**Ducted underwater thruster, 35 kgf**

**Who needs it**
- Builders of ROVs, small uncrewed boats and powered kayaks, who bolt it to their own craft.
- They want to connect a battery and a control signal, with nothing else to install.

**Performance**
- 35 kgf (343 N) of thrust at 54.6 V, as a short-time rating. At least 20 kgf for as long as the battery lasts.
- Runs ahead and astern.
- Must survive 700 N along the propeller's axis, either way.

**Interfaces**
- Supply: 13-cell lithium pack, 54.6 V when full, fused at 40 A. Precharge, contactor and kill switch are on the vehicle.
- Command: servo pulses of 1,000 to 2,000 microseconds, stop at 1,500.
- Junction box up to 1.2 m away.
- Bracket: flat face, 170 mm long. M4 screws come through it: six in two rows 72 mm apart, at 49 mm pitch, and two on the centre line, 136 mm apart. The pattern is centred on the bracket. Behind the bracket is open water.

**Size and mass**
- At most 350 mm long without the cable, and 155 mm wide and high.
- At most 2.8 kg.

**Environment**
- Sea and fresh water; rinsed after use in the sea.
- IP68: no harm from water at 80 m at rest, or at 25 m while running.

**Service**
- The propeller can be changed on site with hand keys, without opening anything watertight.

**Volume and cost**
- 500 a year.
- Build cost up to EUR 700, for a selling price near EUR 1,400.
- Up to EUR 15,000 for tooling in all.

**Who makes it**
- We are a mid-sized machine shop with sheet-metal work, welding, CNC milling, turning, grinding, printing and an assembly room. Outside suppliers do casting, moulding, plating, anodising, circuit boards and motors.

# The design

**What 343 N asks of the shaft**

I start with the propeller, because it sets speed, torque and current. For a ducted screw with a pitch of 1.25 diameters I take a thrust coefficient of 0.66 and a torque coefficient of 0.072 at rest. At 108 mm diameter, 343 N then needs 61 turns a second (about 3,700 rpm) and 4.0 N m. That is 1.55 kW at the shaft. With 82 % for motor and driver, the supply gives 1.9 kW, or 35 A.

At equal thrust, shaft power goes as 1/diameter and torque as diameter. A 90 mm screw would draw 42 A, more than the 40 A fuse is meant to carry. Scaling the duct up to the 155 mm limit gives a 121 mm screw and 4.5 N m, with nothing left in a motor of the size I want. So I take 108 mm, three blades and 135 mm pitch.

The motor is a bought frameless brushless one, 54 mm across with a 64 mm stack: 2.8 N m lasting, 4.5 N m peak. Thrust follows torque, so 2.8 N m gives 343 x 2.8/4.0 = 240 N, or 24 kgf. A 3:1 gear would let the stack shrink to about a third and save some 40 mm, less the gear's own length. I don't need that room, and the gear, its bearings and its lubricant would cost money. I drive direct.

**A dry pod, cooled through its wall**

A flooded motor needs no shaft seal, but its bearings and magnets would run in salt water and sand, and the driver would still need a dry box. I choose one dry pod of 60 mm diameter, with the driver in its nose. The builder then sees a single cable.

The stator is bonded into a 6061-T6 tube with a 3 mm wall. At full thrust the losses are about 350 W. Even if all of it crossed the 0.015 mm glue film under the stack (109 cm2, at 0.3 W/mK), the film would cost under 2 K. Thermistors in the windings trip at 130 C, and the driver then falls back to 2.8 N m.

Tail housing, bulkhead and dome close the pod. Each joint has two radial O-rings of 2 mm cord in 1.6 mm of room, a 20 % squeeze. In its groove a free ring stands 55.3 mm across. The tube's mouths are 55.5 mm, so the rings pass the radial screw holes uncut before they enter the 54.5 mm bore. At 80 m the 2.25 mm wall at the mouth sees 0.8 x 30/2.25 = 11 MPa.

The shaft has two pressure-type lip seals, 10 x 22 x 7, with a grease-packed ring between them. The lips run at 1.9 m/s on hard chrome, because bare 316 is soft. I estimate that such a seal bears 0.3 MPa at that speed, and 25 m is 0.25 MPa.

**Where the thrust goes**

Two 6001 bearings in the tail housing take thrust both ways. Astern thrust goes from the shaft's collar through the bearings to the housing's shoulder. Ahead thrust takes the weaker way: circlip, bearings, retainer, three M3 screws. At 700 N the circlip presses its groove with 700/9.2 = 76 MPa, and each screw carries 233 N, or 46 MPa; levering by the retainer could raise that to about 110 MPa. If the two bearings share evenly, each is at 0.15 of its 2.36 kN static rating. One alone would be at 0.3, above the 0.25 that catalogues allow bearings this small. Stock bearings don't share surely, so the pair must be ordered matched. A 608 in the bulkhead floats against a wave washer, so the shaft can grow.

A cross pin would weaken the 8 mm shaft end. Instead the nut draws a steel dog onto a 20 degree cone. Tightened to 7 N m, it pulls with about 4.4 kN, which at a friction of 0.1 holds 4,400 x 0.1 x 4.5 mm/sin 20 = 5.8 N m. Two set screws on flats add to that. The propeller slides off aft once the nut is undone with a 5 mm hexagon key.

**Hanging it from the bracket**

Four 6 mm posts join lugs on the pod's end rings to a plate with the bracket's hole pattern. The gap is 50 mm. At 700 N each post bends with 175 x 50/2 = 4.4 N m, which gives 257 MPa at the M4 thread. Cold-drawn 316 yields at 400 MPa; annealed bar would bend.

The axis lies 62 mm from the bracket face and the duct's radius is 69.25 mm, so the duct stands 7.25 mm above that face. Posts long enough to put the duct 5 mm below it would see 320 MPa. I keep them short, since the 170 mm bracket ends 15 mm ahead of the duct.

The duct hangs on three struts that lean 22 degrees aft. Half the thrust acts on it, 57 N for each strut. If the duct gave the strut's end no support, the tube would see about 170 MPa at its foot. Its screw's pull of 1.9 kN adds 130 MPa. Annealed 316 yields near 205 MPa, so the tube must be cold-drawn too. Each strut is a 6 mm steel tube with an M4 x 65 screw through it, so the screw clamps steel and aluminium and no nylon that would creep.

**Made from bar, without moulds**

A mould for the duct would cost EUR 20,000 or more by my guess. That breaks the tooling limit and adds EUR 40 a piece in the first year. So the duct is turned from cast nylon tube. For the same reason the propeller is milled from plate, with one blade's program run three times, and the housings are turned from bar or tube, with their lugs milled. That asks for round shapes, and for spigot and bearing seat to be cut in one chucking. Aluminium parts that get wet are hard anodised. Posts, struts, shaft, dog, nut and propeller are 316. An aluminium propeller would be 89 g lighter and quicker to mill, but it would turn on greased bearings, which don't link it surely to an anode on the fixed parts.

A scratch through the anodising beside stainless steel would corrode without an anode. So a 20 g block of aluminium-zinc-indium alloy is screwed under the plate; plain zinc would crust over in fresh water and stop protecting. Threads, screw seats and the plate's face under the block are masked in anodising, so that screws and posts link all the wet aluminium to it. A meter checks that link on every thruster. I take 250 cm2 of wet steel and brass at 0.1 A/m2, which draws 2.5 mA, or 22 A h in a year under water. At 2,000 A h/kg that eats 11 g.

**Driver and cable**

Two round 46 mm boards sit in the bulkhead's bay. Six MOSFETs press on its floor through 0.8 mm of thermal pad, which is 0.74 K/W for all six; an estimated 20 W costs 15 K. Bullet contacts plug straight into the motor through the bulkhead, so no loose leads have to be folded in. The 9 mm cable enters on the axis through an M16 gland. It is 1.5 m long, and its 4 mm2 cores drop 0.5 V at 35 A.

The windings' thermistors don't guard the supply plug, which bears 30 A lasting. So after 60 s above 30 A the driver falls back to 2.8 N m, about 20 A, for at least 60 s. By turns, 35 A and 20 A heat the plug like a steady 28.5 A. That is near 30 A on estimated currents, so the plug's heat must be measured.

**Building and opening it**

Bearings and rotor go on the shaft, the shaft into the tail housing, then seals and tail cone. The stator is bonded into the tube from the nose end, with its key in a notch. The tail group follows, then the bulkhead, thermal pads, boards and cable plug. The dome screws on round the loose cable, and the gland is tightened last. Dog, propeller, nut, duct, posts, plate and anode finish it. For service, slackening the gland and unscrewing the dome reaches the boards.

**Check against the brief**

- 35 kgf at 54.6 V: to be tested. It needs 4.0 N m of the 4.5 N m peak, and falls as the pack empties.
- 20 kgf lasting: to be tested; 24 kgf estimated on a full pack. 20 kgf takes about 2,800 rpm, so 41 V or 3.2 V a cell; the buyer has to say how low the pack goes.
- 40 A fuse: to be tested; 35 A estimated. The supply plug is rated 30 A lasting and 60 A peak, so the driver ends full thrust after 60 s.
- Ahead and astern: bearings and drive work both ways; astern thrust to be tested.
- 700 N either way: to be tested. The worked stresses hold, but leave out the screws' preload in the posts, and the walls round the posts' sockets in the lugs are just under 1 mm. Both need working out before release, and the lugs thickening if they fall short.
- Servo command: to be tested with the driver.
- Cable reach: met, 1.5 m for 1.2 m.
- Bracket: met, all eight M4 holes match, with 15 mm between its end and the duct. One that reaches further aft than that would foul the duct.
- Size: met, 314.1 mm long of 350, 138.5 mm high of 155, and 141 mm wide of 155 over the head of one strut's screw.
- Mass: not met with the cable, by about 20 g. The thruster alone is 2.62 kg; 1.5 m of cable adds about 0.2 kg, 110 g of it copper, which makes 2.82 kg. This stays open: a 1.3 m cable would save about 27 g and still reach, to be confirmed by weighing.
- IP68, 80 m at rest and 25 m running: to be tested. Running depth has the least margin.
- Sea water: to be tested. By the sum above the anode lasts a year under water; it is changed when half gone, with a 3 mm hexagon key. Once it is spent, a scratch through the anodising beside stainless steel will corrode; rinsing matters. A bracket of bare metal would draw on this anode too, so it needs its own.
- Propeller change: met, with one 5 mm hexagon key; dog and seals stay in place. The nut needs fresh threadlocker each time.
- Cost and tooling: not costed. Direct drive, the turned duct and parts cut from bar serve them, but parts and work must be summed against EUR 700, and tooling against EUR 15,000, before release.

Two more points are open. Soaked nylon can grow by 2 %, which opens the 1.5 mm tip gap to about 2.6 mm and costs thrust; PA12 swells far less and should replace it. And three blades pass three struts at the same moment, which gives a pulse at 183 Hz; a fourth strut would spread it, if tests call for one.

design.py (build123d, millimetres) builds the pieces and their assembly, and ends with product, the parts list, where each made piece names the folder of its shop programs. Its other words: bodies: what moves as one, the first standing still; joins: how the copies of a body hold; joints: a tree, each at 0 in the pose drawn; flexible: thin and springy; cables: drawn only; order: each copy with the way it comes from, and how far; show: about six seconds of the product at work; stands: false if it is held, hung or bolted down; mounted: what a wall, door or bench holds; part_of: the larger machine; carries: the load of its use; yearly: how many are made in a year; spec: the ratings, loads, sizes and flows of such a product; drives: what moves each axis; tools: tool points with their payload. Part 1 of 2:

FILE: design.py
"""Ducted underwater thruster, 35 kgf at 54.6 V, with a direct-drive brushless motor and its driver in the pod.

The pod lies along y, nose and cable at -y; y = 0 is the middle of the motor tube.
Round pieces are built about their own z. Their profiles are lists of (diameter, z);
a third number is the radius of an arc to that point, positive if it turns left.
"""
import math

from build123d import *

OVERALL_L = 314.1
POD_D = 60
EDGE = 0.3  # edge break
LEAD = 0.5  # lead-in chamfer
FIT = 0.05  # play of a pilot in its bore
SEAL_RAMP = math.tan(math.radians(15))  # slope of a lead-in that a seal passes

# Motor tube
TUBE_L = 140
MOUTH_D, MOUTH_L = 55.5, 8.5  # wider than the bore, so that the O-rings pass the screw holes
BORE_D, BORE_L = 54.5, 21  # H8, for the O-rings
STATOR_D = 54  # its H8 seat is a step below the sealing bore, which stack and glue pass untouched
SHOULDER_D, SHOULDER_L = 51, 4  # the stator's stop
NOTCH_W, NOTCH_R, NOTCH_PLAY = 4, 26.9, 0.1  # in that stop; it clocks the stator
RING_SCREWS, RING_SCREW_IN, RING_SCREW_TURN = 6, 5, 30  # at each end: count, from the end, first azimuth
RING_SCREW_R = POD_D / 2 - 0.15  # the heads' faces
M3_CLEAR, M3_SINK = 3.4, 6.72  # ISO 10642 heads
M3_HOLE = (3, 0.5, 6.5, 8)  # a blind tapped hole: thread, pitch, tapped depth, drilled depth

# Spigots, O-ring grooves and lug rings of tail housing and bulkhead
SPIGOT_L, PILOT_L = 20, 8
ORING_BORE, ORING_CORD = 51, 2
GROOVE_D, GROOVE_W, GROOVE_PITCH = 51.3, 2.65, 4  # 20 % squeeze
SPIGOT_GROOVES = [-18.2 + k * GROOVE_PITCH for k in range(2)]
FLANGE_T = 8
LUG_SPAN = 76
LUG_T, LUG_ROOT, LUG_EDGE = 8, 2.2, 0.5
FLANGE_BLANK_D = 77  # turned size from which the lugs are milled
TAIL_EDGE = 0.4

# Frameless motor, 12 slots and 10 poles
STACK_L, STACK_END_Y = 64, 25
STATOR_BORE, AIR_GAP, SLOTS, POLES = 31, 0.6, 12, 10
WINDING_D, WINDING_BORE, WINDING_L, SLOT_R = 50, 33, 8, 20.3
STACK_START_Y = STACK_END_Y - STACK_L
TERMINAL_BORE, TERMINAL_T = 25, 2  # the potted ring on the coils that carries the motor's sockets
TERMINAL_Y = STACK_START_Y - WINDING_L
ROTOR_SEAT_D, BOND_GAP = 12, 0.03
KEY_W, KEY_L, KEY_DEPTH, KEYWAY_H = 4, 20, 2.5, 1.8  # DIN 6885 A
KEY_Y = STACK_END_Y - STACK_L / 2

# Bearings (bore, outside, width, outside of the inner ring) and shaft seals
TAIL_BEARING, NOSE_BEARING = (12, 28, 8, 17.1), (8, 22, 7, 12.5)  # 6001 and 608, clearance C3
TAIL_BEARING_Y, NOSE_BEARING_Y = 38, -51  # their faces toward the motor
TAIL_BEARING_END_Y = TAIL_BEARING_Y + 2 * TAIL_BEARING[2]
TAIL_SEAT_D, NOSE_SEAT_D = TAIL_BEARING[1] + 0.01, NOSE_BEARING[1] + 0.02  # H7, a push fit; G7, free to slide
WAVE_D, WAVE_BORE, WAVE_T, WAVE_H = 21.8, 16.4, 0.25, 1.6  # 2.5 high when free, 30 N as fitted
WAVE_BITE = 0.3
SEAL_BORE, SEAL_D, SEAL_W = 10, 22, 7  # DIN 3760, 10 x 22 x 7
SEAL_TIGHT, LIP_TIGHT = 0.2, 0.6  # the free seal is so much wider than its bore, and narrower than its shaft
CLIP_T, CLIP_SLOT, CLIP_GROOVE_D, CLIP_LAND_L = 1, 1.1, 11.5, 1.5  # DIN 471, 12 x 1: it passes the seals' track without touching
ROTOR_CLIP_Y = STACK_START_Y - 0.3  # room for a long stack
BACKING_D, BACKING_BORE, BACKING_T = 21.9, 12, 5  # between the seals; it backs the outer one
GREASE_ROOM_D, GREASE_ROOM_L = 18.5, 3  # in that ring, open to the inner lip
RETAINER_D, RETAINER_BORE, RETAINER_T, RETAINER_PCD = 47, 24, 3, 38  # its screws pass beside the rotor

# Tail housing and tail cone
TAIL_Y = TUBE_L / 2
CONE_PILOT_D, CONE_PILOT_L = 52, 1
CONE_FLANGE_T, CONE_PCD, CONE_L, CONE_BORE = 3.5, 44, 24.5, 11
CONE_Y = TAIL_Y + FLANGE_T - CONE_PILOT_L
FLUSH_ROOM_D, FLUSH_ROOM_L, FLUSH_HOLE_D = 18, 2, 3  # water washes the outer lip and drains between the struts
SEAL_Y = CONE_Y - 2 * SEAL_W - BACKING_T
BACKING_Y = SEAL_Y + SEAL_W
WEB_BORE, WEB_T = 13, 2  # between bearings and seals; it backs the inner seal

# Bulkhead and dome
NOSE_Y = -TUBE_L / 2
NECK_LAND_L, THREAD_RUN_OUT, NECK_L = 9, 1.6, 15
NECK_GROOVES = [FLANGE_T + 1 + k * GROOVE_PITCH for k in range(2)]
DOME_THREAD_D, DOME_PITCH, NECK_RELIEF_D = 52, 1, 50.5  # M52 x 1
BAY_D, PIN_ROOM_D, PIN_ROOM_L = 47, 17, 3  # the driver's bay, and room for the socket's pins
CHIP_ROOM_D, CHIP_ROOM_L = 7, 1  # under the bridges' ceramic capacitors
SHAFT_ROOM_D, SHAFT_ROOM_L = 16, 1.5
DOME_L, DOME_R = 41, 55  # an ogive
DOME_LAND_L, DOME_THREAD_END = 9.3, 15
DOME_ROOM_D, DOME_FLOOR_D, DOME_ROOM_R, DOME_FLOOR_T = 48, 24, 45, 8
DOME_Y = NOSE_Y - FLANGE_T
TIP_Y = DOME_Y - DOME_L

# Cable gland, M16 x 1.5, and cable
GLAND_D, GLAND_PITCH, GLAND_THREAD_L = 16, 1.5, 7
GLAND_AF, GLAND_CORNERS, GLAND_H = 20, 22, 22.5
GLAND_HEX_H, GLAND_NUT_Z, GLAND_NUT_HEX_H = 4.5, 7, 9.5
GLAND_NECK_H, GLAND_INSERT_D, GLAND_MOUTH_D = 15, 13, 12
GLAND_TURN, GLAND_NUT_TURN = 52, 50
GLAND_RING_BORE, GLAND_RING_CORD, GLAND_RING_SEAT_D, GLAND_RING_SEAT_L = 16, 1.5, 19.6, 1.2
CABLE_D = 9
CORE_D, SIGNAL_D = 3.5, 1.3  # 4 mm2 and 0.25 mm2

# Posts: each end stands in a socket, which shares the bending with the screwed face
POST_D, POST_GAP, POST_EDGE = 6, 50, 0.1  # cold-drawn bar, which yields at 400 MPa; the gap is between lug and plate
SOCKET_D, SOCKET_L = POST_D + FIT, 3  # retaining compound fills the play
POST_L = POST_GAP + 2 * SOCKET_L
M4_D, M4_PITCH, M4_CLOSE, M3_CLOSE = 4, 0.7, 4.3, 3.2  # ISO 273, fine
POST_HEAD_HOLE, POST_FOOT_HOLE = (M4_D, M4_PITCH, 10.5, 13), (3, 0.5, 9, 11)
POST_X, POST_Y = 34, TUBE_L / 2 + FLANGE_T / 2
CAP_SCREW_L, CAP_HEAD_H, LOCK_WASHER_T, PLAIN_WASHER_T = 10, 4, 1.2, 0.5
LUG_SCREW, LUG_HEAD_ROOM_D, LUG_HEAD_H = (3, 10, 5.5, 2.5), 5.8, 3  # ISO 4762 M3 x 10, sunk in the lug's underside

# Mounting plate
PLATE_W, PLATE_L, PLATE_T, PLATE_CORNER, PLATE_EDGE = 86, 160, 8, 1, 0.5
WINDOW_W, WINDOW_L, WINDOW_R, CROSSBAR = 57, 56, 10, 7
PAD_L, RELIEF_T, RELIEF_R = 22, 1.5, 1  # the ends stand proud underneath
COUNTERBORE_D, COUNTERBORE_L = 10, CAP_HEAD_H
MOUNT_X, MOUNT_Y, MOUNT_END_Y = 36, 49, 68  # vehicle face: eight M4 holes
POST_PLACES = [(sx * POST_X, sy * POST_Y) for sy in (-1, 1) for sx in (-1, 1)]
MOUNT_PLACES = [(sx * MOUNT_X, k * MOUNT_Y) for sx in (-1, 1) for k in (-1, 0, 1)] + [(0, -MOUNT_END_Y), (0, MOUNT_END_Y)]
WINDOW_Y = (CROSSBAR + WINDOW_L) / 2
ANODE_SIZE, ANODE_PITCH, ANODE_SCREW_L = (14, 40, 14), 24, 20  # under the plate and beside the pod, where a key reaches its screws
ANODE_Y = -MOUNT_Y / 2  # between two of the vehicle's screws
ANODE_PLACES = [(MOUNT_X, ANODE_Y + side * ANODE_PITCH / 2) for side in (-1, 1)]

# Duct and struts
DUCT_D, DUCT_TAIL_D, DUCT_BORE, DUCT_L = 138.5, 123, 111, 72
LIP_R, FLARE, THROAT_R, TRAILING_R = 3.5, 20, 50, 1
DUCT_Y = 100
STRUTS, STRUT_LEAN, STRUT_CROSS_Y = 3, 22, 80  # their axes meet on the pod's axis
LEAN_COS, LEAN_SIN = math.cos(math.radians(STRUT_LEAN)), math.sin(math.radians(STRUT_LEAN))
INLET_S = (DUCT_D / 2 - LIP_R) * LEAN_COS + (DUCT_Y + LIP_R - STRUT_CROSS_Y) * LEAN_SIN - LIP_R  # along a strut to the inlet cone, which is square to it
DUCT_SCREW_SEAT_D, DUCT_SCREW_WALL = 8.5, 4
DUCT_SEAT_S = INLET_S + DUCT_SCREW_WALL
# A strut is a tube that passes through the duct's wall, so that its screw clamps steel on steel, down to the tail cone
STRUT_D, STRUT_BORE, STRUT_L, STRUT_SCREW_L = POST_D, 4.2, 57, 65
STRUT_FOOT_S, STRUT_SOCKET_L = DUCT_SEAT_S - STRUT_L, 3.5
DUCT_HOLE_D = STRUT_D - FIT  # a light press in the nylon
AXIS_Z = DUCT_D / 2

# Propeller, right-handed; its sections are (distance out, leading edge, trailing edge, thickness), the edges in degrees
PROP_D, PROP_PITCH, BLADES, PROP_TURN = 108, 135, 3, 153
HUB_D, HUB_L, HUB_Y, BLADE_MID, ROOT_R = 18, 29, 115, 11.7, 3
BLADE_SECTIONS = [(6, -14, 28, 5.5), (11, -19, 28, 5), (17, -28, 27, 4.3), (24, -29, 26, 3.7), (31, -26.5, 26, 3.2),
                  (38, -23, 27.5, 2.7), (44, -19, 30.5, 2.3), (49, -15, 33, 2), (55, -5, 35, 1.7)]
DOG_L, DOG_W, DOG_H, DOG_PLAY, DOG_TURN = 12, 4, 2.8, 0.1, -52
DOG_TAPER = math.tan(math.radians(20))  # the nut draws the dog onto this cone, which is also the seals' lead-in to DIN 3760
SET_SCREW_D, SET_SCREW_L, SET_SCREW_Z, SET_SCREW_TURN = 5, 6, 5.5, 175
DOG_Y = HUB_Y - DOG_L
NUT_D, NUT_BARREL_L, NUT_TIP_D, NUT_R = 16, 6, 8, 65
NUT_HOLE = (8, 1.25, 12.5, 15)
NUT_KEY_AF, NUT_KEY_L, NUT_PILOT_D, NUT_PILOT_L = 5, 6, 5.1, 7.5  # a hexagon socket in the tip, for 7 N m
NUT_Y = HUB_Y + HUB_L
NUT_L = TIP_Y - GLAND_H + OVERALL_L - NUT_Y

# Shaft
JOURNAL_TIGHT, TRACK_PLAY, SEAT_PLAY = 0.006, 0.04, 0.03  # journals k5; the track gains 0.04 of hard chrome
COLLAR_D, NOSE_STEP_D = 15, 11
PROP_SEAT_D, PROP_PITCH_M8, SHAFT_THREAD_L = 8, 1.25, 10.5
THREAD_RELIEF_D, THREAD_RELIEF_W = 6.3, 2
FLAT_AF, FLAT_L = 6, SET_SCREW_D + 1  # longer than the set screws are wide, since the cone places the dog
SHAFT_START_Y, SHAFT_END_Y = NOSE_BEARING_Y - NOSE_BEARING[2], NUT_Y + SHAFT_THREAD_L
ROTOR_SEAT_START_Y = STACK_START_Y - 4
CENTRE_D = 3  # 60 degree centre holes, for turning and grinding

# Driver board and what stands on it, in the board's own x and y
BOARD_D, BOARD_T, BOARD_LIFT = 46, 1.6, 1.5
BOARD_SCREW_R, BOARD_SCREW_TURN, BOARD_HOLE_D, BOARD_SCREW_D, BOARD_SCREW_L = 19.3, 60, 2.9, 2.5, 14  # the boards float until the pins have found their sockets
BOARD_SCREW_HOLE, SPACER_D, SPACER_BORE = (BOARD_SCREW_D, 0.45, 6.5, 8), 5, 2.7
FET_SIZE, FET_R, FET_APART = (5, 6, 0.7), 12.3, 7.6
PAD_SIZE = (6, 15, 1)  # squeezed to 0.8
CHIP_R, CHIP_TURN = 19.3, 28  # each bridge's ceramic capacitor
XT60_PITCH, XT60_PIN_D, XT60_SIZE, XT60_PLUG_H = 7.2, 4.5, (15.6, 8.1, 16), 8  # AMASS XT60I
XT60_GRIP_H = 12  # the plug with its sheath stands clear of the bay and the capacitors
SIGNAL_AT, SIGNAL_PIN_D = (0, -2.8), 0.9  # its third contact
BOARD_Y = NOSE_Y - BOARD_LIFT
BOARD_TOP_Y = BOARD_Y - BOARD_T

# The driver plugs straight into the motor: three 4 mm bullets, then a two-pole header, each through a hole in the bulkhead
PHASES, PHASE_R, PHASE_HOLE_D, LEAD_WAY_D = 3, 18.5, 3, 7.5
BULLET_D, BULLET_L, BULLET_COLLAR_L, BULLET_SOCKET_D, BULLET_SOCKET_L = 4, 14, 2, 5, 20
COIL_END_D, COIL_END_L, SLEEVE_D, SLEEVE_L = 3, 4, 5.8, 22
SENSOR_R, SENSOR_TURN, SENSOR_WAY_D = 16, 315, 6.5
HEADER_PITCH, HEADER_HOLE_D, HEADER_PIN, HEADER_PIN_L, HEADER_SOCKET_H = 2.54, 1, 0.64, 21, 8.5

# Capacitor board, on spacers above the driver and round its socket
STACK_GAP, WINDOW_ROOM = 4, 0.5
CAPACITOR_R, CAPACITOR_SPREAD = 16.5, 20  # three pairs of cans
BUS_PIN_R, BUS_PIN_TURN, BUS_PIN_PITCH, BUS_PIN_D, BUS_PIN_L, BUS_HOLE_D = 11, 300, 5, 2, 8, 2.15
CAPACITOR_BOARD_Y = BOARD_TOP_Y - STACK_GAP

UP = (Align.CENTER, Align.CENTER, Align.MIN)
DOWN = (Align.CENTER, Align.CENTER, Align.MAX)


def polar(r, degrees):
    return r * math.cos(math.radians(degrees)), r * math.sin(math.radians(degrees))


def turned(azimuth, u, v):
    """The place u out from the middle at that azimuth, and v to the left of it."""
    return tuple(a + b for a, b in zip(polar(u, azimuth), polar(v, azimuth + 90)))


def turns(count, first=0):
    return [first + 360 * k / count for k in range(count)]


def outward(degrees, r, z=0, lean=0):
    """A place r from the point z on the axis, with its own z pointing away from that point."""
    return Location((0, 0, z), (0, 0, degrees)) * Rot(0, 90 - lean, 0) * Pos(0, 0, r)


def section(outside, inside=()):
    """The half section of a round piece from its outer and inner profile, both listed with z rising."""
    inside = inside or [(0, outside[0][1]), (0, outside[-1][1])]
    at = lambda p: (p[0] / 2, p[1])
    with BuildSketch(Plane.XZ) as half:
        with BuildLine():
            for profile in (outside, inside):
                for a, b in zip(profile, profile[1:]):
                    RadiusArc(at(a), at(b), -b[2]) if len(b) > 2 else Line(at(a), at(b))
            for end in (0, -1):
                if math.dist(at(outside[end]), at(inside[end])) > 1e-6:
                    Line(at(outside[end]), at(inside[end]))
        make_face()
    return half.sketch


def band(d0, d1, z, width):
    """The section of a groove or a plain ring."""
    return section([(d1, z), (d1, z + width)], [(d0, z), (d0, z + width)])


def blind_thread(d, pitch, tapped, drilled):
    """The room of a blind tapped hole below z = 0, with the drill's point."""
    core = d - pitch
    with BuildPart(mode=Mode.PRIVATE) as hole:
        revolve(section([(0, -drilled - 0.3 * core), (core, -drilled), (core, -tapped), (d, -tapped), (d, 0)]), Axis.Z)
    return hole.part


# ---------------------------------------------------------------- housing

MOUTH_RAMP_L = (MOUTH_D - BORE_D) / 2 / SEAL_RAMP
TUBE_MOUTH = [(MOUTH_D + 2 * EDGE, 0), (MOUTH_D, EDGE), (MOUTH_D, MOUTH_L), (BORE_D, MOUTH_L + MOUTH_RAMP_L)]
TUBE_OUTSIDE = [(POD_D - EDGE, NOSE_Y), (POD_D, NOSE_Y + EDGE / 2), (POD_D, TAIL_Y - EDGE / 2), (POD_D - EDGE, TAIL_Y)]
TUBE_INSIDE = [*[(d, NOSE_Y + z) for d, z in TUBE_MOUTH], (BORE_D, NOSE_Y + BORE_L), (STATOR_D, NOSE_Y + BORE_L + 1), (STATOR_D, STACK_END_Y), (SHOULDER_D, STACK_END_Y),
               (SHOULDER_D, STACK_END_Y + SHOULDER_L), (BORE_D, STACK_END_Y + SHOULDER_L + 1), *[(d, TAIL_Y - z) for d, z in TUBE_MOUTH[::-1]]]
RING_TURNS = turns(RING_SCREWS, RING_SCREW_TURN)
TUBE_SCREW_PLACES = [outward(a, RING_SCREW_R, end * (TUBE_L / 2 - RING_SCREW_IN)) for end in (-1, 1) for a in RING_TURNS]


def make_motor_tube():
    with BuildPart() as tube:
        revolve(section(TUBE_OUTSIDE, TUBE_INSIDE), Axis.Z)
        Box(NOTCH_R, NOTCH_W, TUBE_L, align=(Align.MIN, Align.CENTER, Align.CENTER), mode=Mode.SUBTRACT)
        with Locations(*[place * Pos(0, 0, EDGE) for place in TUBE_SCREW_PLACES]):
            CounterSinkHole(M3_CLEAR / 2, M3_SINK / 2 + EDGE, 5, counter_sink_angle=90)
    return tube.part


SPIGOT = [(BORE_D - FIT - 2 * LEAD, -SPIGOT_L), (BORE_D - FIT, -SPIGOT_L + LEAD), (BORE_D - FIT, -PILOT_L - LEAD),
          (MOUTH_D - FIT, -PILOT_L), (MOUTH_D - FIT, 0)]
SPIGOT_SCREW_PLACES = [outward(a, (MOUTH_D - FIT) / 2, -RING_SCREW_IN) for a in RING_TURNS]


def lug_ring():
    """The pod's outline with a lug on each side."""
    with BuildSketch() as ring:
        Circle(POD_D / 2)
        Rectangle(LUG_SPAN, LUG_T)
        fillet(ring.vertices().filter_by(lambda v: abs(v.X) < POD_D / 2 and abs(v.Y) > EDGE), LUG_ROOT)
        fillet(ring.vertices().filter_by(lambda v: abs(v.X) > POST_X), LUG_EDGE)
    return ring.sketch


def socket(depth):
    """The room for the end of a post or strut below z = 0, with its lead-in."""
    with BuildPart(mode=Mode.PRIVATE) as room:
        revolve(section([(SOCKET_D, -depth), (SOCKET_D, -EDGE), (SOCKET_D + 2 * EDGE, 0), (SOCKET_D + 2 * EDGE, LEAD)]), Axis.Z)
    return room.part


def lug_faces(side):
    """The middles of the two lugs' faces that look along +y (1) or -y (-1)."""
    return [Location((x, side * LUG_T / 2, FLANGE_T / 2), (-90 * side, 0, 0)) for x in (-POST_X, POST_X)]


def lug_holes(up):
    """The rooms for the posts' feet on that side of the lugs, and for their screws on the other."""
    with BuildPart(mode=Mode.PRIVATE) as rooms:
        with Locations(*lug_faces(up)):
            add(socket(SOCKET_L))
            Cylinder(M3_CLOSE / 2, LUG_T, align=DOWN)
        with Locations(*lug_faces(-up)):
            Cylinder(LUG_HEAD_ROOM_D / 2, 2 * LUG_HEAD_H)
    return rooms.part


TAIL_FACE_Z, TAIL_SEAT_Z = TAIL_BEARING_Y - TAIL_Y, TAIL_BEARING_END_Y - TAIL_Y
TAIL_OUTSIDE = [(RETAINER_D - 2 * EDGE, TAIL_FACE_Z), (RETAINER_D, TAIL_FACE_Z + EDGE), (RETAINER_D, -SPIGOT_L), *SPIGOT]
WEB_Z, CONE_SEAT_Z = SEAL_Y - TAIL_Y, CONE_Y - TAIL_Y
BEARING_SEAT = [(TAIL_SEAT_D + 2 * LEAD, TAIL_FACE_Z), (TAIL_SEAT_D, TAIL_FACE_Z + LEAD), (TAIL_SEAT_D, TAIL_SEAT_Z), (RETAINER_BORE, TAIL_SEAT_Z),
                (RETAINER_BORE, WEB_Z - WEB_T), (WEB_BORE, WEB_Z - WEB_T)]
SEAL_SEAT = [(WEB_BORE, WEB_Z), (SEAL_D, WEB_Z), (SEAL_D, CONE_SEAT_Z - 1), (SEAL_D + 2 * SEAL_RAMP, CONE_SEAT_Z),
             (CONE_PILOT_D, CONE_SEAT_Z), (CONE_PILOT_D, FLANGE_T - EDGE), (CONE_PILOT_D + 2 * EDGE, FLANGE_T)]
RETAINER_HOLES = [polar(RETAINER_PCD / 2, a) for a in turns(3)]
CONE_HOLES = [polar(CONE_PCD / 2, a) for a in RING_TURNS]


def make_tail_housing():
    with BuildPart() as housing:
        extrude(lug_ring(), FLANGE_T)
        chamfer(housing.faces().sort_by(Axis.Z)[-1].edges(), TAIL_EDGE)
        revolve(section(TAIL_OUTSIDE), Axis.Z)
        revolve(section(BEARING_SEAT + SEAL_SEAT), Axis.Z, mode=Mode.SUBTRACT)
        for z in SPIGOT_GROOVES:
            revolve(band(GROOVE_D, POD_D, z, GROOVE_W), Axis.Z, mode=Mode.SUBTRACT)
        with Locations(*SPIGOT_SCREW_PLACES, *[Pos(x, y, CONE_SEAT_Z) for x, y in CONE_HOLES],
                       *[Location((x, y, TAIL_FACE_Z), (180, 0, 0)) for x, y in RETAINER_HOLES]):
            add(blind_thread(*M3_HOLE), mode=Mode.SUBTRACT)
        add(lug_holes(-1), mode=Mode.SUBTRACT)
    return housing.part


WAVE_SEAT_Z = NOSE_Y - (SHAFT_START_Y - WAVE_H)
NECK_LAND_Z, NECK_END_Z = FLANGE_T + NECK_LAND_L, FLANGE_T + NECK_L
NECK = [(BORE_D - FIT, FLANGE_T), (BORE_D - FIT, NECK_LAND_Z - LEAD), (BORE_D - FIT - 2 * LEAD, NECK_LAND_Z), (DOME_THREAD_D, NECK_LAND_Z),
        (DOME_THREAD_D, NECK_END_Z - 0.7), (DOME_THREAD_D - 1.4, NECK_END_Z)]
BEARING_POCKET = [(NOSE_SEAT_D + 2 * LEAD, -SPIGOT_L), (NOSE_SEAT_D, -SPIGOT_L + LEAD), (NOSE_SEAT_D, WAVE_SEAT_Z),
                  (SHAFT_ROOM_D, WAVE_SEAT_Z), (SHAFT_ROOM_D, WAVE_SEAT_Z + SHAFT_ROOM_L)]
BAY = [(PIN_ROOM_D, -PIN_ROOM_L), (PIN_ROOM_D, 0), (BAY_D, 0), (BAY_D, NECK_END_Z - LEAD), (BAY_D + 2 * LEAD, NECK_END_Z)]
BOARD_HOLES = [polar(BOARD_SCREW_R, a) for a in turns(3, BOARD_SCREW_TURN)]
PHASE_HOLES = [polar(PHASE_R, a) for a in turns(PHASES)]
CHIP_PLACES = [polar(CHIP_R, a) for a in turns(PHASES, CHIP_TURN)]
SENSOR_AT = polar(SENSOR_R, SENSOR_TURN)
LEAD_WAYS = [*[(at, LEAD_WAY_D) for at in PHASE_HOLES], (SENSOR_AT, SENSOR_WAY_D)]


def make_bulkhead():
    with BuildPart() as bulkhead:
        extrude(lug_ring(), FLANGE_T)
        revolve(section(SPIGOT), Axis.Z)
        revolve(section(NECK), Axis.Z)
        revolve(section(BEARING_POCKET), Axis.Z, mode=Mode.SUBTRACT)
        revolve(section(BAY), Axis.Z, mode=Mode.SUBTRACT)
        for z in SPIGOT_GROOVES + NECK_GROOVES:
            revolve(band(GROOVE_D, POD_D - 2, z, GROOVE_W), Axis.Z, mode=Mode.SUBTRACT)
        revolve(band(NECK_RELIEF_D, POD_D, NECK_LAND_Z, THREAD_RUN_OUT), Axis.Z, mode=Mode.SUBTRACT)
        with Locations(*SPIGOT_SCREW_PLACES):
            add(blind_thread(*M3_HOLE), mode=Mode.SUBTRACT)
        with Locations(*BOARD_HOLES):
            add(blind_thread(*BOARD_SCREW_HOLE), mode=Mode.SUBTRACT)
        for (x, y), d in LEAD_WAYS:
            with Locations(Location((x, y, -SPIGOT_L), (180, 0, 0))):
                CounterSinkHole(d / 2, d / 2 + LEAD, SPIGOT_L, counter_sink_angle=90)
        with Locations(*CHIP_PLACES):
            Cylinder(CHIP_ROOM_D / 2, CHIP_ROOM_L, align=DOWN, mode=Mode.SUBTRACT)
        add(lug_holes(1), mode=Mode.SUBTRACT)
    return bulkhead.part


TIP_D = POD_D - 2 * (DOME_R - math.sqrt(DOME_R**2 - DOME_L**2))
DOME_OUTSIDE = [(POD_D, 0), (TIP_D, DOME_L, DOME_R)]
DOME_FLOOR_Z = DOME_L - DOME_FLOOR_T
DOME_ROOM = [(MOUTH_D, 0), (BORE_D, MOUTH_RAMP_L), (BORE_D, DOME_LAND_L), (DOME_THREAD_D, DOME_LAND_L + (BORE_D - DOME_THREAD_D) / 2),
             (DOME_THREAD_D, DOME_THREAD_END + THREAD_RUN_OUT), (DOME_ROOM_D, DOME_THREAD_END + THREAD_RUN_OUT), (DOME_FLOOR_D, DOME_FLOOR_Z, DOME_ROOM_R)]
GLAND_SEAT = [(GLAND_D, DOME_FLOOR_Z), (GLAND_D, DOME_L - GLAND_RING_SEAT_L), (GLAND_RING_SEAT_D, DOME_L - GLAND_RING_SEAT_L), (GLAND_RING_SEAT_D, DOME_L)]
DOME_RELIEF_D = DOME_THREAD_D + 0.2


def make_nose_dome():
    with BuildPart() as dome:
        revolve(section(DOME_OUTSIDE, DOME_ROOM + GLAND_SEAT), Axis.Z)
        revolve(band(DOME_ROOM_D, DOME_RELIEF_D, DOME_THREAD_END, THREAD_RUN_OUT), Axis.Z, mode=Mode.SUBTRACT)
    return dome.part


CONE_FLANK_S = STRUT_FOOT_S + STRUT_SOCKET_L


def cone_d(z):
    """The tail cone's diameter at z; its flank is square to the struts."""
    return 2 * (CONE_FLANK_S - (CONE_Y + z - STRUT_CROSS_Y) * LEAN_SIN) / LEAN_COS


CONE_OUTSIDE = [(CONE_PILOT_D - FIT - 2 * EDGE, 0), (CONE_PILOT_D - FIT, EDGE), (CONE_PILOT_D - FIT, CONE_FLANGE_T - EDGE),
                (CONE_PILOT_D - FIT - 2 * EDGE, CONE_FLANGE_T), (cone_d(CONE_FLANGE_T), CONE_FLANGE_T), (cone_d(CONE_L), CONE_L)]
CONE_INSIDE = [(FLUSH_ROOM_D, 0), (FLUSH_ROOM_D, FLUSH_ROOM_L), (CONE_BORE, FLUSH_ROOM_L), (CONE_BORE, CONE_L)]


def along_struts(s, origin_y, turn=0):
    """The three places s along the struts, for a piece whose z = 0 lies at origin_y."""
    return [outward(a, s, STRUT_CROSS_Y - origin_y, STRUT_LEAN) for a in turns(STRUTS, turn)]


STRUT_HOLE_L = 9  # through to the bore; threadlocker seals the thread
FLUSH_PLACES, FLUSH_HOLE_L = along_struts(CONE_FLANK_S, CONE_Y, 180 / STRUTS), STRUT_SOCKET_L + STRUT_HOLE_L


def make_tail_cone():
    with BuildPart() as cone:
        revolve(section(CONE_OUTSIDE, CONE_INSIDE), Axis.Z)
        with Locations(*[(x, y, CONE_FLANGE_T) for x, y in CONE_HOLES]):
            CounterSinkHole(M3_CLEAR / 2, M3_SINK / 2, CONE_FLANGE_T, counter_sink_angle=90)
        with Locations(*along_struts(CONE_FLANK_S, CONE_Y)):
            add(socket(STRUT_SOCKET_L), mode=Mode.SUBTRACT)
            Cylinder(M4_D / 2, STRUT_SOCKET_L + STRUT_HOLE_L, align=DOWN, mode=Mode.SUBTRACT)
        with Locations(*FLUSH_PLACES):
            Hole(FLUSH_HOLE_D / 2, FLUSH_HOLE_L)
    return cone.part


def ring_profiles(d, bore, t):
    return ([(d - 2 * EDGE, 0), (d, EDGE), (d, t - EDGE), (d - 2 * EDGE, t)],
            [(bore + 2 * EDGE, 0), (bore, EDGE), (bore, t - EDGE), (bore + 2 * EDGE, t)])


def make_bearing_retainer():
    with BuildPart() as retainer:
        revolve(section(*ring_profiles(RETAINER_D, RETAINER_BORE, RETAINER_T)), Axis.Z)
        with Locations(*[(x, y, RETAINER_T) for x, y in RETAINER_HOLES]):
            CounterSinkHole(M3_CLEAR / 2, M3_SINK / 2, RETAINER_T, counter_sink_angle=90)
    return retainer.part


BACKING_PROFILES = ring_profiles(BACKING_D, BACKING_BORE, BACKING_T)
BACKING_PROFILES[1][:2] = [(GREASE_ROOM_D, 0), (GREASE_ROOM_D, GREASE_ROOM_L), (BACKING_BORE, GREASE_ROOM_L)]


def make_seal_backing_ring():
    with BuildPart() as ring:
        revolve(section(*BACKING_PROFILES), Axis.Z)
    return ring.part


# ---------------------------------------------------------------- mount and duct

def make_post():
    with BuildPart() as post:
        Cylinder(POST_D / 2, POST_L, align=UP)
        chamfer(post.edges().filter_by(GeomType.CIRCLE), POST_EDGE)
        with Locations((0, 0, POST_L)):
            add(blind_thread(*POST_HEAD_HOLE), mode=Mode.SUBTRACT)
        add(blind_thread(*POST_FOOT_HOLE), rotation=(180, 0, 0), mode=Mode.SUBTRACT)
    return post.part


def make_strut():
    with BuildPart() as strut:
        Cylinder(STRUT_D / 2, STRUT_L, align=UP)
        chamfer(strut.edges().filter_by(GeomType.CIRCLE), POST_EDGE)
        Hole(STRUT_BORE / 2)
    return strut.part


def make_mounting_plate():
    with BuildPart() as plate:
        with BuildSketch():
            RectangleRounded(PLATE_W, PLATE_L, PLATE_CORNER)
            with Locations((0, -WINDOW_Y), (0, WINDOW_Y)):
                RectangleRounded(WINDOW_W, WINDOW_L, WINDOW_R, mode=Mode.SUBTRACT)
        extrude(amount=PLATE_T)
        with BuildSketch(Plane.YZ):
            RectangleRounded(PLATE_L - 2 * PAD_L, 2 * RELIEF_T, RELIEF_R)
        extrude(amount=PLATE_W, both=True, mode=Mode.SUBTRACT)
        with Locations(*[(x, y, PLATE_T) for x, y in POST_PLACES]):
            CounterBoreHole(M4_CLOSE / 2, COUNTERBORE_D / 2, COUNTERBORE_L)
        with Locations(*[Location((x, y, 0), (180, 0, 0)) for x, y in POST_PLACES]):
            add(socket(SOCKET_L), mode=Mode.SUBTRACT)
        chamfer(plate.faces().sort_by(Axis.Z)[-1].edges().filter_by(lambda e: e.geom_type == GeomType.LINE or abs(e.radius - COUNTERBORE_D / 2) > EDGE), PLATE_EDGE)
        with Locations(*[(x, y, PLATE_T) for x, y in MOUNT_PLACES + ANODE_PLACES]):
            CounterSinkHole(M4_D / 2, M4_D / 2 + EDGE, counter_sink_angle=90)
    return plate.part


LIP_CENTRE_R = DUCT_D / 2 - LIP_R
FLARE_START = (2 * (LIP_CENTRE_R + polar(LIP_R, FLARE)[0]), LIP_R + polar(LIP_R, FLARE)[1])
FLARE_R = (FLARE_START[0] - DUCT_TAIL_D) / 2 / (1 - polar(1, FLARE)[0])
INLET_START = (2 * (LIP_CENTRE_R - LIP_R * LEAN_COS), LIP_R * (1 - LEAN_SIN))
THROAT_START_D = DUCT_BORE + 2 * THROAT_R * (1 - LEAN_COS)
THROAT_START_Z = INLET_START[1] + (INLET_START[0] - THROAT_START_D) / 2 * LEAN_COS / LEAN_SIN
DUCT_OUTSIDE = [(2 * LIP_CENTRE_R, 0), (DUCT_D, LIP_R, LIP_R), (*FLARE_START, LIP_R), (DUCT_TAIL_D, FLARE_START[1] + polar(FLARE_R, FLARE)[1], -FLARE_R),
                (DUCT_TAIL_D, DUCT_L - TRAILING_R), (DUCT_TAIL_D - 2 * TRAILING_R, DUCT_L, TRAILING_R)]
DUCT_INSIDE = [(2 * LIP_CENTRE_R, 0), (*INLET_START, -LIP_R), (THROAT_START_D, THROAT_START_Z), (DUCT_BORE, THROAT_START_Z + THROAT_R * LEAN_SIN, -THROAT_R),
               (DUCT_BORE, DUCT_L - TRAILING_R), (DUCT_BORE + 2 * TRAILING_R, DUCT_L, -TRAILING_R)]


def make_duct():
    with BuildPart() as duct:
        revolve(section(DUCT_OUTSIDE, DUCT_INSIDE), Axis.Z)
        with Locations(*along_struts(DUCT_SEAT_S, DUCT_Y)):
            Cylinder(DUCT_SCREW_SEAT_D / 2, 2 * LIP_R, align=UP, mode=Mode.SUBTRACT)
            Cylinder(DUCT_HOLE_D / 2, 2 * LIP_R, align=DOWN, mode=Mode.SUBTRACT)
    return duct.part


# ---------------------------------------------------------------- what turns

NOSE_JOURNAL_D, TAIL_JOURNAL_D = NOSE_BEARING[0] + JOURNAL_TIGHT, TAIL_BEARING[0] + JOURNAL_TIGHT
TRACK_D, SHAFT_SEAT_D, SHAFT_ROTOR_D = SEAL_BORE - TRACK_PLAY, PROP_SEAT_D - SEAT_PLAY, ROTOR_SEAT_D - BOND_GAP
THREAD_START_Y = NUT_Y - 1  # the nut clamps the hub before it reaches the shoulder
SHAFT_NOSE = [(NOSE_JOURNAL_D - 2 * LEAD, SHAFT_START_Y), (NOSE_JOURNAL_D, SHAFT_START_Y + LEAD), (NOSE_JOURNAL_D, NOSE_BEARING_Y), (NOSE_STEP_D, NOSE_BEARING_Y),
              (NOSE_STEP_D, ROTOR_SEAT_START_Y - LEAD), (SHAFT_ROTOR_D, ROTOR_SEAT_START_Y), (SHAFT_ROTOR_D, STACK_END_Y), (COLLAR_D, STACK_END_Y)]
JOURNAL_END_Y = TAIL_BEARING_END_Y + CLIP_SLOT + CLIP_LAND_L
SHAFT_TAIL = [(COLLAR_D, TAIL_BEARING_Y), (TAIL_JOURNAL_D, TAIL_BEARING_Y), (TAIL_JOURNAL_D, JOURNAL_END_Y - LEAD), (TAIL_JOURNAL_D - 2 * LEAD, JOURNAL_END_Y),
              (TRACK_D, JOURNAL_END_Y), (TRACK_D, DOG_Y), (SHAFT_SEAT_D, DOG_Y + (TRACK_D - SHAFT_SEAT_D) / 2 / DOG_TAPER),
              (SHAFT_SEAT_D, THREAD_START_Y - THREAD_RELIEF_W), (PROP_SEAT_D, THREAD_START_Y), (PROP_SEAT_D, SHAFT_END_Y - 1), (PROP_SEAT_D - 2, SHAFT_END_Y)]
SHAFT_GROOVES = [(CLIP_GROOVE_D, ROTOR_CLIP_Y - CLIP_SLOT, CLIP_SLOT), (CLIP_GROOVE_D, TAIL_BEARING_END_Y, CLIP_SLOT),
                 (THREAD_RELIEF_D, THREAD_START_Y - THREAD_RELIEF_W, THREAD_RELIEF_W)]
FLAT_Y = DOG_Y + SET_SCREW_Z


def make_shaft():
    with BuildPart() as shaft:
        revolve(section(SHAFT_NOSE + SHAFT_TAIL), Axis.Z)
        with Locations(Pos(0, 0, SHAFT_START_Y), Location((0, 0, SHAFT_END_Y), (180, 0, 0))):
            Cone(CENTRE_D / 2, 0, polar(CENTRE_D, 30)[0], align=UP, mode=Mode.SUBTRACT)
        for d, z, width in SHAFT_GROOVES:
            revolve(band(d, COLLAR_D, z, width), Axis.Z, mode=Mode.SUBTRACT)
        with BuildSketch(Plane.YZ.offset(ROTOR_SEAT_D / 2 - KEY_DEPTH)):
            with Locations((0, KEY_Y)):
                SlotOverall(KEY_L, KEY_W, rotation=90)
        extrude(amount=KEY_W, mode=Mode.SUBTRACT)
        with Locations(*[outward(a, FLAT_AF / 2, FLAT_Y) for a in turns(2)]):
            Box(FLAT_L, PROP_SEAT_D, 2, align=UP, mode=Mode.SUBTRACT)
    return shaft.part


DOG_PROFILES = ([(HUB_D - 2 * EDGE, 0), (HUB_D, EDGE), (HUB_D, DOG_L + DOG_H)],
                [(TRACK_D, 0), (PROP_SEAT_D, (TRACK_D - PROP_SEAT_D) / 2 / DOG_TAPER), (PROP_SEAT_D, DOG_L + DOG_H)])
DOG_TO_SCREWS = SET_SCREW_TURN - PROP_TURN + DOG_TURN  # from the set screws round to the dogs


def make_drive_dog():
    with BuildPart() as dog:
        revolve(section(*DOG_PROFILES), Axis.Z)
        with BuildSketch(Plane.XY.offset(DOG_L)):
            Circle(HUB_D)
            Rectangle(3 * HUB_D, DOG_W - DOG_PLAY, mode=Mode.SUBTRACT)
        extrude(amount=DOG_H, mode=Mode.SUBTRACT)
        with Locations(*[outward(a, HUB_D / 2, SET_SCREW_Z) for a in turns(2, -DOG_TO_SCREWS)]):
            Hole(SET_SCREW_D / 2, HUB_D / 2)
    return dog.part


def blade_section(x, lead, trail, thick, count=16):
    """An elliptic section, laid along the pitch helix."""
    y0, y1 = (x * math.tan(math.radians(a)) for a in (lead, trail))
    rise = PROP_PITCH / (2 * math.pi)
    points = []
    for angle in turns(count, 270):
        along, across = polar(1, angle)
        y = y0 + (y1 - y0) * (1 - along) / 2
        slope = math.atan(rise * x / (x * x + y * y))
        points.append(Vector(x, y - across * thick / 2 * math.sin(slope), BLADE_MID + rise * math.atan2(y, x) + across * thick / 2 * math.cos(slope)))
    return Face(Wire([Edge.make_spline(points, periodic=True, parameters=list(range(count + 1)))]))


HUB_SLOT_L, HUB_SLOT_H = HUB_D + 2 * DOG_W, DOG_H + 0.2


def make_propeller():
    with BuildPart() as blade:
        loft([blade_section(*row) for row in BLADE_SECTIONS])
    with BuildPart() as propeller:
        Cylinder(HUB_D / 2, 3 * HUB_L, rotation=(0, 0, 65))
        with PolarLocations(0, BLADES):
            add(blade.part)
        roots = propeller.edges().filter_by(GeomType.BSPLINE).filter_by(lambda e: math.hypot((e @ 0.5).X, (e @ 0.5).Y) < HUB_D / 2 + FIT)
        fillet(roots, ROOT_R)
        Cylinder(PROP_D / 2, HUB_L, rotation=(0, 0, 60), align=UP, mode=Mode.INTERSECT)
        Hole(PROP_SEAT_D / 2)
        with BuildSketch():
            SlotOverall(HUB_SLOT_L, DOG_W, rotation=DOG_TURN)
        extrude(amount=HUB_SLOT_H, mode=Mode.SUBTRACT)
    return propeller.part


NUT_OUTSIDE = [(NUT_D - 2 * EDGE, 0), (NUT_D, EDGE), (NUT_D, NUT_BARREL_L), (NUT_TIP_D, NUT_L, NUT_R)]
NUT_PILOT = [(0, NUT_L - NUT_PILOT_L - 0.3 * NUT_PILOT_D), (NUT_PILOT_D, NUT_L - NUT_PILOT_L), (NUT_PILOT_D, NUT_L - LEAD), (NUT_PILOT_D + 2 * LEAD, NUT_L)]


def make_bullet_nut():
    with BuildPart() as nut:
        revolve(section(NUT_OUTSIDE), Axis.Z)
        add(blind_thread(*NUT_HOLE), rotation=(180, 0, 0), mode=Mode.SUBTRACT)
        revolve(section(NUT_PILOT), Axis.Z, mode=Mode.SUBTRACT)
        extrude(hex_socket(NUT_KEY_AF, NUT_L), -NUT_KEY_L, mode=Mode.SUBTRACT)
    return nut.part


# ---------------------------------------------------------------- driver

XT60_PINS = [polar(XT60_PITCH / 2, a) for a in turns(2)]
BUS_PINS = [turned(BUS_PIN_TURN, BUS_PIN_R, side * BUS_PIN_PITCH / 2) for side in (-1, 1)]
SENSOR_PINS = [turned(SENSOR_TURN, SENSOR_R, side * HEADER_PITCH / 2) for side in (-1, 1)]
BOARD_WINDOW = (XT60_SIZE[0] + 2 * WINDOW_ROOM, XT60_SIZE[1] + 2 * WINDOW_ROOM, 2 * WINDOW_ROOM)


def make_driver_board():
    with BuildPart() as board:
        with BuildSketch():
            Circle(BOARD_D / 2)
            for places, d in ((BOARD_HOLES, BOARD_HOLE_D), (PHASE_HOLES, PHASE_HOLE_D), (XT60_PINS, XT60_PIN_D), ([SIGNAL_AT], SIGNAL_PIN_D),
                              (BUS_PINS, BUS_HOLE_D), (SENSOR_PINS, HEADER_HOLE_D)):
                with Locations(*places):
                    Circle(d / 2, mode=Mode.SUBTRACT)
        extrude(amount=BOARD_T)
    return board.part


def make_capacitor_board():
    with BuildPart() as board:
        with BuildSketch():
            Circle(BOARD_D / 2)
            RectangleRounded(*BOARD_WINDOW, mode=Mode.SUBTRACT)
            for places, d in ((BOARD_HOLES, BOARD_HOLE_D), (BUS_PINS, BUS_HOLE_D)):
                with Locations(*places):
                    Circle(d / 2, mode=Mode.SUBTRACT)
        extrude(amount=BOARD_T)
    return board.part


# ---------------------------------------------------------------- bought

def make_stator_stack():
    with BuildPart() as stack:
        with BuildSketch():
            Circle((STATOR_D - BOND_GAP) / 2)
            Circle(STATOR_BORE / 2, mode=Mode.SUBTRACT)
            with PolarLocations(STATOR_BORE / 2, SLOTS, 180 / SLOTS):
                Rectangle(3, 1.8, mode=Mode.SUBTRACT)  # slot mouths
            with PolarLocations(SLOT_R, SLOTS, 180 / SLOTS):
                Trapezoid(7.6, 7.2, 75, rotation=90, mode=Mode.SUBTRACT)  # slots
        extrude(amount=STACK_L)
        chamfer(stack.edges().filter_by(GeomType.CIRCLE).group_by(SortBy.RADIUS)[-1], LEAD)
    return stack.part


def make_stator_windings():
    with BuildPart() as windings:
        for z in (-WINDING_L, STACK_L):
            revolve(band(WINDING_BORE, WINDING_D, z, WINDING_L), Axis.Z)
        ends = windings.edges().filter_by(GeomType.CIRCLE).group_by(Axis.Z)
        fillet(ends[0] + ends[-1], 1.5)
        with Locations((0, 0, -WINDING_L), (0, 0, STACK_L + WINDING_L)):
            with PolarLocations(WINDING_D / 2 - 4, SLOTS, 180 / SLOTS):
                Box(12, 0.8, WINDING_L, mode=Mode.SUBTRACT)  # between the coils
        with BuildSketch():
            with PolarLocations(SLOT_R, SLOTS, 180 / SLOTS):
                Trapezoid(7.2, 6.8, 75, rotation=90)  # coil sides
        extrude(amount=STACK_L)
        revolve(band(TERMINAL_BORE, WINDING_D - 3, STACK_L + WINDING_L - TERMINAL_T, TERMINAL_T), Axis.Z)  # terminal ring
        with Locations(*[(x, y, STACK_L + WINDING_L) for x, y in PHASE_HOLES]):
            Cylinder(COIL_END_D / 2, COIL_END_L, align=UP)  # the phases' ends
        with Locations((NOTCH_R - 2 * NOTCH_PLAY, 0, 0)):
            Box(NOTCH_W, NOTCH_W - NOTCH_PLAY, SHOULDER_L, align=(Align.MAX, Align.CENTER, Align.MAX))  # key
    return windings.part


def make_magnet_rotor():
    r = STATOR_BORE / 2 - AIR_GAP
    with BuildPart() as rotor:
        with BuildSketch():
            Circle(r)
            Circle(ROTOR_SEAT_D / 2, mode=Mode.SUBTRACT)
            Rectangle(ROTOR_SEAT_D / 2 + KEYWAY_H, KEY_W, align=(Align.MIN, Align.CENTER), mode=Mode.SUBTRACT)
            with PolarLocations(r, POLES):
                Rectangle(5, 0.6, mode=Mode.SUBTRACT)  # between the magnets
        extrude(amount=STACK_L)
        with Locations((0, 0, STACK_L), Rot(180, 0, 0)):
            Cone(ROTOR_SEAT_D / 2 - LEAD, ROTOR_SEAT_D / 2 + LEAD, 2 * LEAD, align=DOWN, mode=Mode.SUBTRACT)
    return rotor.part


def make_ring(bore, d, width):
    with BuildPart() as ring:
        revolve(band(bore, d, 0, width), Axis.Z)
    return ring.part


def make_inner_ring(bore, d, width, race):
    with BuildPart() as ring:
        revolve(band(bore, race, 0, width), Axis.Z)
        chamfer(ring.edges().filter_by(GeomType.CIRCLE).group_by(SortBy.RADIUS)[0], EDGE)
        with Locations((0, 0, width / 2)):
            Torus((bore + d) / 4, 0.14 * (d - bore) + 0.01, mode=Mode.SUBTRACT)  # raceway
    return ring.part


def make_outer_ring(bore, d, width, race):
    with BuildPart() as ring:
        revolve(band(race + 0.6, d, 0, width), Axis.Z)  # with cage and shields
        chamfer(ring.edges().filter_by(GeomType.CIRCLE).group_by(SortBy.RADIUS)[-1], EDGE)
        with Locations((0, 0, width / 2)):
            Torus((bore + d) / 4, 0.14 * (d - bore))  # the row of balls
    return ring.part


def make_o_ring(bore, cord):
    with BuildPart() as ring:
        Torus((bore + cord) / 2, cord / 2)
    return ring.part


def make_wave_washer():
    wave = (WAVE_H + WAVE_BITE - WAVE_T) / 2
    rims = [Edge.make_spline([(*polar(d / 2, a), wave + polar(wave, 3 * a)[0]) for a in turns(36)], periodic=True) for d in (WAVE_BORE, WAVE_D)]
    with BuildPart() as washer:
        extrude(Face.make_surface_from_curves(*rims), amount=WAVE_T, dir=(0, 0, 1))
    return washer.part

def make_shaft_seal():
    r, h = SEAL_BORE / 2, (SEAL_D + SEAL_TIGHT - SEAL_BORE) / 2
    case = [(0.93, 0), (1, 0.1), (1, 0.9), (0.93, 1), (0.76, 1), (0.72, 0.95), (0.72, 0.28)]
    lip = [(0.3, 0.28), (0.25, 0.42), (0.3, 0.56), (0.3, 0.76), (0.36, 0.8), (0.36, 0.88), (0.3, 0.95), (0.23, 0.95), (-LIP_TIGHT / 2 / SEAL_W, 0.72), (0.205, 0.28), (0.22, 0)]
    with BuildPart() as seal:
        with BuildSketch(Plane.XZ):
            with BuildLine():
                Polyline(*[(r + a * h, b * SEAL_W) for a, b in case], *[(r + a * SEAL_W, b * SEAL_W) for a, b in lip], close=True)
            make_face()
            with Locations((r + 0.34 * SEAL_W, 0.66 * SEAL_W)):
                Circle(0.07 * SEAL_W)  # garter spring
        revolve(axis=Axis.Z)
    return seal.part


def make_shaft_circlip(lug=3.3, back=1.8, gap=2.4, hole=1.5):
    r, across = CLIP_GROOVE_D / 2, gap / 2 + hole
    with BuildPart() as ring:
        with BuildSketch():
            with Locations((0, 0.2 * back)):
                Circle(r + 0.8 * back)
            with Locations((-across, -0.6 * r), (across, -0.6 * r)):
                Rectangle(2 * hole, r + lug, align=(Align.CENTER, Align.MAX))
            Circle(r + lug, mode=Mode.INTERSECT)
            Circle(r, mode=Mode.SUBTRACT)
            Rectangle(gap, r + 2 * lug, align=(Align.CENTER, Align.MAX), mode=Mode.SUBTRACT)
            with Locations(*[(side * across, -math.sqrt((r + lug - hole) ** 2 - across**2)) for side in (-1, 1)]):
                Circle(hole / 2, mode=Mode.SUBTRACT)
        extrude(amount=CLIP_T)
    return ring.part


def make_parallel_key():
    with BuildPart() as key:
        with BuildSketch():
            SlotOverall(KEY_L, KEY_W)
        extrude(amount=KEY_W)
        chamfer(key.edges().filter_by(Plane.XY), 0.2)
    return key.part


def hex_socket(af, top):
    with BuildSketch(Plane.XY.offset(top)) as socket:
        RegularPolygon(af / 2, 6, major_radius=False)
    return socket.sketch


def make_cap_screw(d, length, head, af):
    with BuildPart() as screw:
        revolve(section([(0.76 * d, -length), (d, -length + 0.12 * d), (d, 0), (head, 0), (head, 0.9 * d), (0.9 * head, d)]), Axis.Z)
        extrude(hex_socket(af, d), -0.55 * d, mode=Mode.SUBTRACT)
    return screw.part


def make_countersunk_screw(d=3, length=8):
    with BuildPart() as screw:
        revolve(section([(0.8 * d, -length), (d, -length + 0.1 * d), (d, (d - M3_SINK) / 2), (M3_SINK, 0)]), Axis.Z)
        extrude(hex_socket(2, 0), -1.3, mode=Mode.SUBTRACT)
    return screw.part


def make_set_screw():
    with BuildPart() as screw:
        revolve(section([(0.76 * SET_SCREW_D, -SET_SCREW_L), (SET_SCREW_D, 0.12 * SET_SCREW_D - SET_SCREW_L), (SET_SCREW_D, 0)]), Axis.Z)
        extrude(hex_socket(2.5, 0), -2.3, mode=Mode.SUBTRACT)
    return screw.part


def make_lock_washer(d=7):
    with BuildPart() as washer:
        revolve(band(d - 2 * LOCK_WASHER_T, d, 0, LOCK_WASHER_T), Axis.Z)
        with Locations(Location((d / 2, 0, LOCK_WASHER_T / 2), (30, 0, 0))):
            Box(d / 2, 0.25, 4 * LOCK_WASHER_T, mode=Mode.SUBTRACT)
    return washer.part


def gland_hexagon(z, height):
    with BuildPart() as hexagon:
        revolve(section([(GLAND_AF, z), (GLAND_CORNERS, z + 0.6), (GLAND_CORNERS, z + height - 0.6), (GLAND_AF, z + height)]), Axis.Z)
        extrude(hex_socket(GLAND_AF, z), height, mode=Mode.INTERSECT)
    return hexagon.part


def make_gland_body():
    with BuildPart() as body:
        add(gland_hexagon(0, GLAND_HEX_H))
        revolve(section([(GLAND_D - GLAND_PITCH, -GLAND_THREAD_L), (GLAND_D, GLAND_PITCH / 2 - GLAND_THREAD_L), (GLAND_D, GLAND_NECK_H)]), Axis.Z)
        revolve(section([(CABLE_D + 1.5, -GLAND_THREAD_L), (CABLE_D + 1.5, GLAND_HEX_H), (GLAND_INSERT_D, GLAND_HEX_H), (GLAND_INSERT_D, GLAND_NECK_H)]), Axis.Z, mode=Mode.SUBTRACT)
    return body.part


def make_gland_insert():
    with BuildPart() as insert:
        revolve(section([(GLAND_INSERT_D, GLAND_HEX_H), (GLAND_INSERT_D, GLAND_H - 3), (GLAND_MOUTH_D, GLAND_H - 2), (GLAND_MOUTH_D, GLAND_H - LEAD)],
                        [(CABLE_D, GLAND_HEX_H), (CABLE_D, GLAND_H - LEAD)]), Axis.Z)
    return insert.part


def make_gland_nut():
    crown = GLAND_NUT_Z + GLAND_NUT_HEX_H
    with BuildPart() as nut:
        add(gland_hexagon(GLAND_NUT_Z, GLAND_NUT_HEX_H))
        revolve(section([(GLAND_AF - LEAD, crown), (GLAND_AF - LEAD, crown + 1.5), (GLAND_MOUTH_D + 1, GLAND_H, 5)]), Axis.Z)
        revolve(section([(GLAND_D, GLAND_NUT_Z), (GLAND_D, GLAND_NECK_H + 1), (GLAND_INSERT_D, GLAND_H - 3), (GLAND_MOUTH_D, GLAND_H - 2), (GLAND_MOUTH_D, GLAND_H)]), Axis.Z, mode=Mode.SUBTRACT)
    return nut.part


def make_block(size):
    with BuildPart() as block:
        Box(*size, align=UP)
    return block.part


def make_anode():
    with BuildPart() as anode:
        Box(*ANODE_SIZE, align=DOWN)
        with GridLocations(0, ANODE_PITCH, 1, 2):
            Hole(M4_CLOSE / 2)
    return anode.part


def xt60_outline(inset=0, z=0):
    """The keyed outline: two corners are cut off at the minus end."""
    with BuildSketch(Plane.XY.offset(z)) as outline:
        Rectangle(XT60_SIZE[0] - 2 * inset, XT60_SIZE[1] - 2 * inset)
        chamfer(outline.vertices().group_by(Axis.X)[0], 2.4 - 0.6 * inset)
    return outline.sketch


def make_supply_socket():
    with BuildPart() as socket:
        extrude(xt60_outline(), XT60_SIZE[2])
        extrude(xt60_outline(0.8, XT60_SIZE[2]), -XT60_PLUG_H, mode=Mode.SUBTRACT)
        for places, d in ((XT60_PINS, XT60_PIN_D), ([SIGNAL_AT], SIGNAL_PIN_D)):
            with Locations(*places):
                Cylinder(d / 2 - 0.1, BOARD_T + 1.5, align=DOWN)
    return socket.part


def make_supply_plug():
    with BuildPart() as plug:
        extrude(xt60_outline(), XT60_GRIP_H)
        extrude(xt60_outline(0.79), -XT60_PLUG_H)
    return plug.part


def make_phase_pin():
    tip, tail = -BULLET_COLLAR_L - BULLET_L, PHASE_HOLE_D - 0.1
    with BuildPart() as pin:
        revolve(section([(BULLET_D / 2, tip), (BULLET_D + 0.02, tip + BULLET_D / 2), (BULLET_D + 0.02, -BULLET_COLLAR_L), (BULLET_SOCKET_D, -BULLET_COLLAR_L),
                         (BULLET_SOCKET_D, 0), (tail, 0), (tail, BOARD_T + LEAD)]), Axis.Z)
    return pin.part


def make_phase_socket():
    with BuildPart() as tube:
        revolve(section([(BULLET_SOCKET_D, 0), (BULLET_SOCKET_D, BULLET_SOCKET_L)],
                        [(COIL_END_D + 0.1, 0), (COIL_END_D + 0.1, COIL_END_L + 1), (BULLET_D, COIL_END_L + 2), (BULLET_D, BULLET_SOCKET_L - EDGE),
                         (BULLET_D + 2 * EDGE, BULLET_SOCKET_L)]), Axis.Z)
    return tube.part


def make_sensor_header():
    with BuildPart() as header:
        Box(HEADER_PITCH, 2 * HEADER_PITCH, HEADER_PITCH, align=DOWN)
        with Locations((0, 0, BOARD_T + 1)), GridLocations(0, HEADER_PITCH, 1, 2):
            Box(HEADER_PIN, HEADER_PIN, HEADER_PIN_L + BOARD_T + 1, align=DOWN)
    return header.part


def make_sensor_socket():
    with BuildPart() as strip:
        Box(HEADER_PITCH, 2 * HEADER_PITCH, HEADER_SOCKET_H, align=UP)
        with Locations((0, 0, HEADER_SOCKET_H)), GridLocations(0, HEADER_PITCH, 1, 2):
            Box(HEADER_PIN - 0.02, HEADER_PIN - 0.02, HEADER_SOCKET_H - 2, align=DOWN, mode=Mode.SUBTRACT)
            Cone(HEADER_PIN / 2, HEADER_PIN + EDGE, 2 * EDGE, align=DOWN, mode=Mode.SUBTRACT)
    return strip.part


def make_bus_pin():
    with BuildPart() as pin:
        Cylinder(BUS_PIN_D / 2, BUS_PIN_L)
    return pin.part


# ---------------------------------------------------------------- assembly

def aft(y, azimuth=0):
    """On the axis at y, with z toward the tail and x at that azimuth."""
    return Location((0, y, AXIS_Z), (-90, 0, -azimuth))


def fore(y, azimuth=0):
    """On the axis at y, with z toward the nose and x at that azimuth."""
    return Location((0, y, AXIS_Z), (90, 0, azimuth))


LUG_TOP_Z = AXIS_Z + LUG_T / 2
PLATE_Z = LUG_TOP_Z + POST_GAP
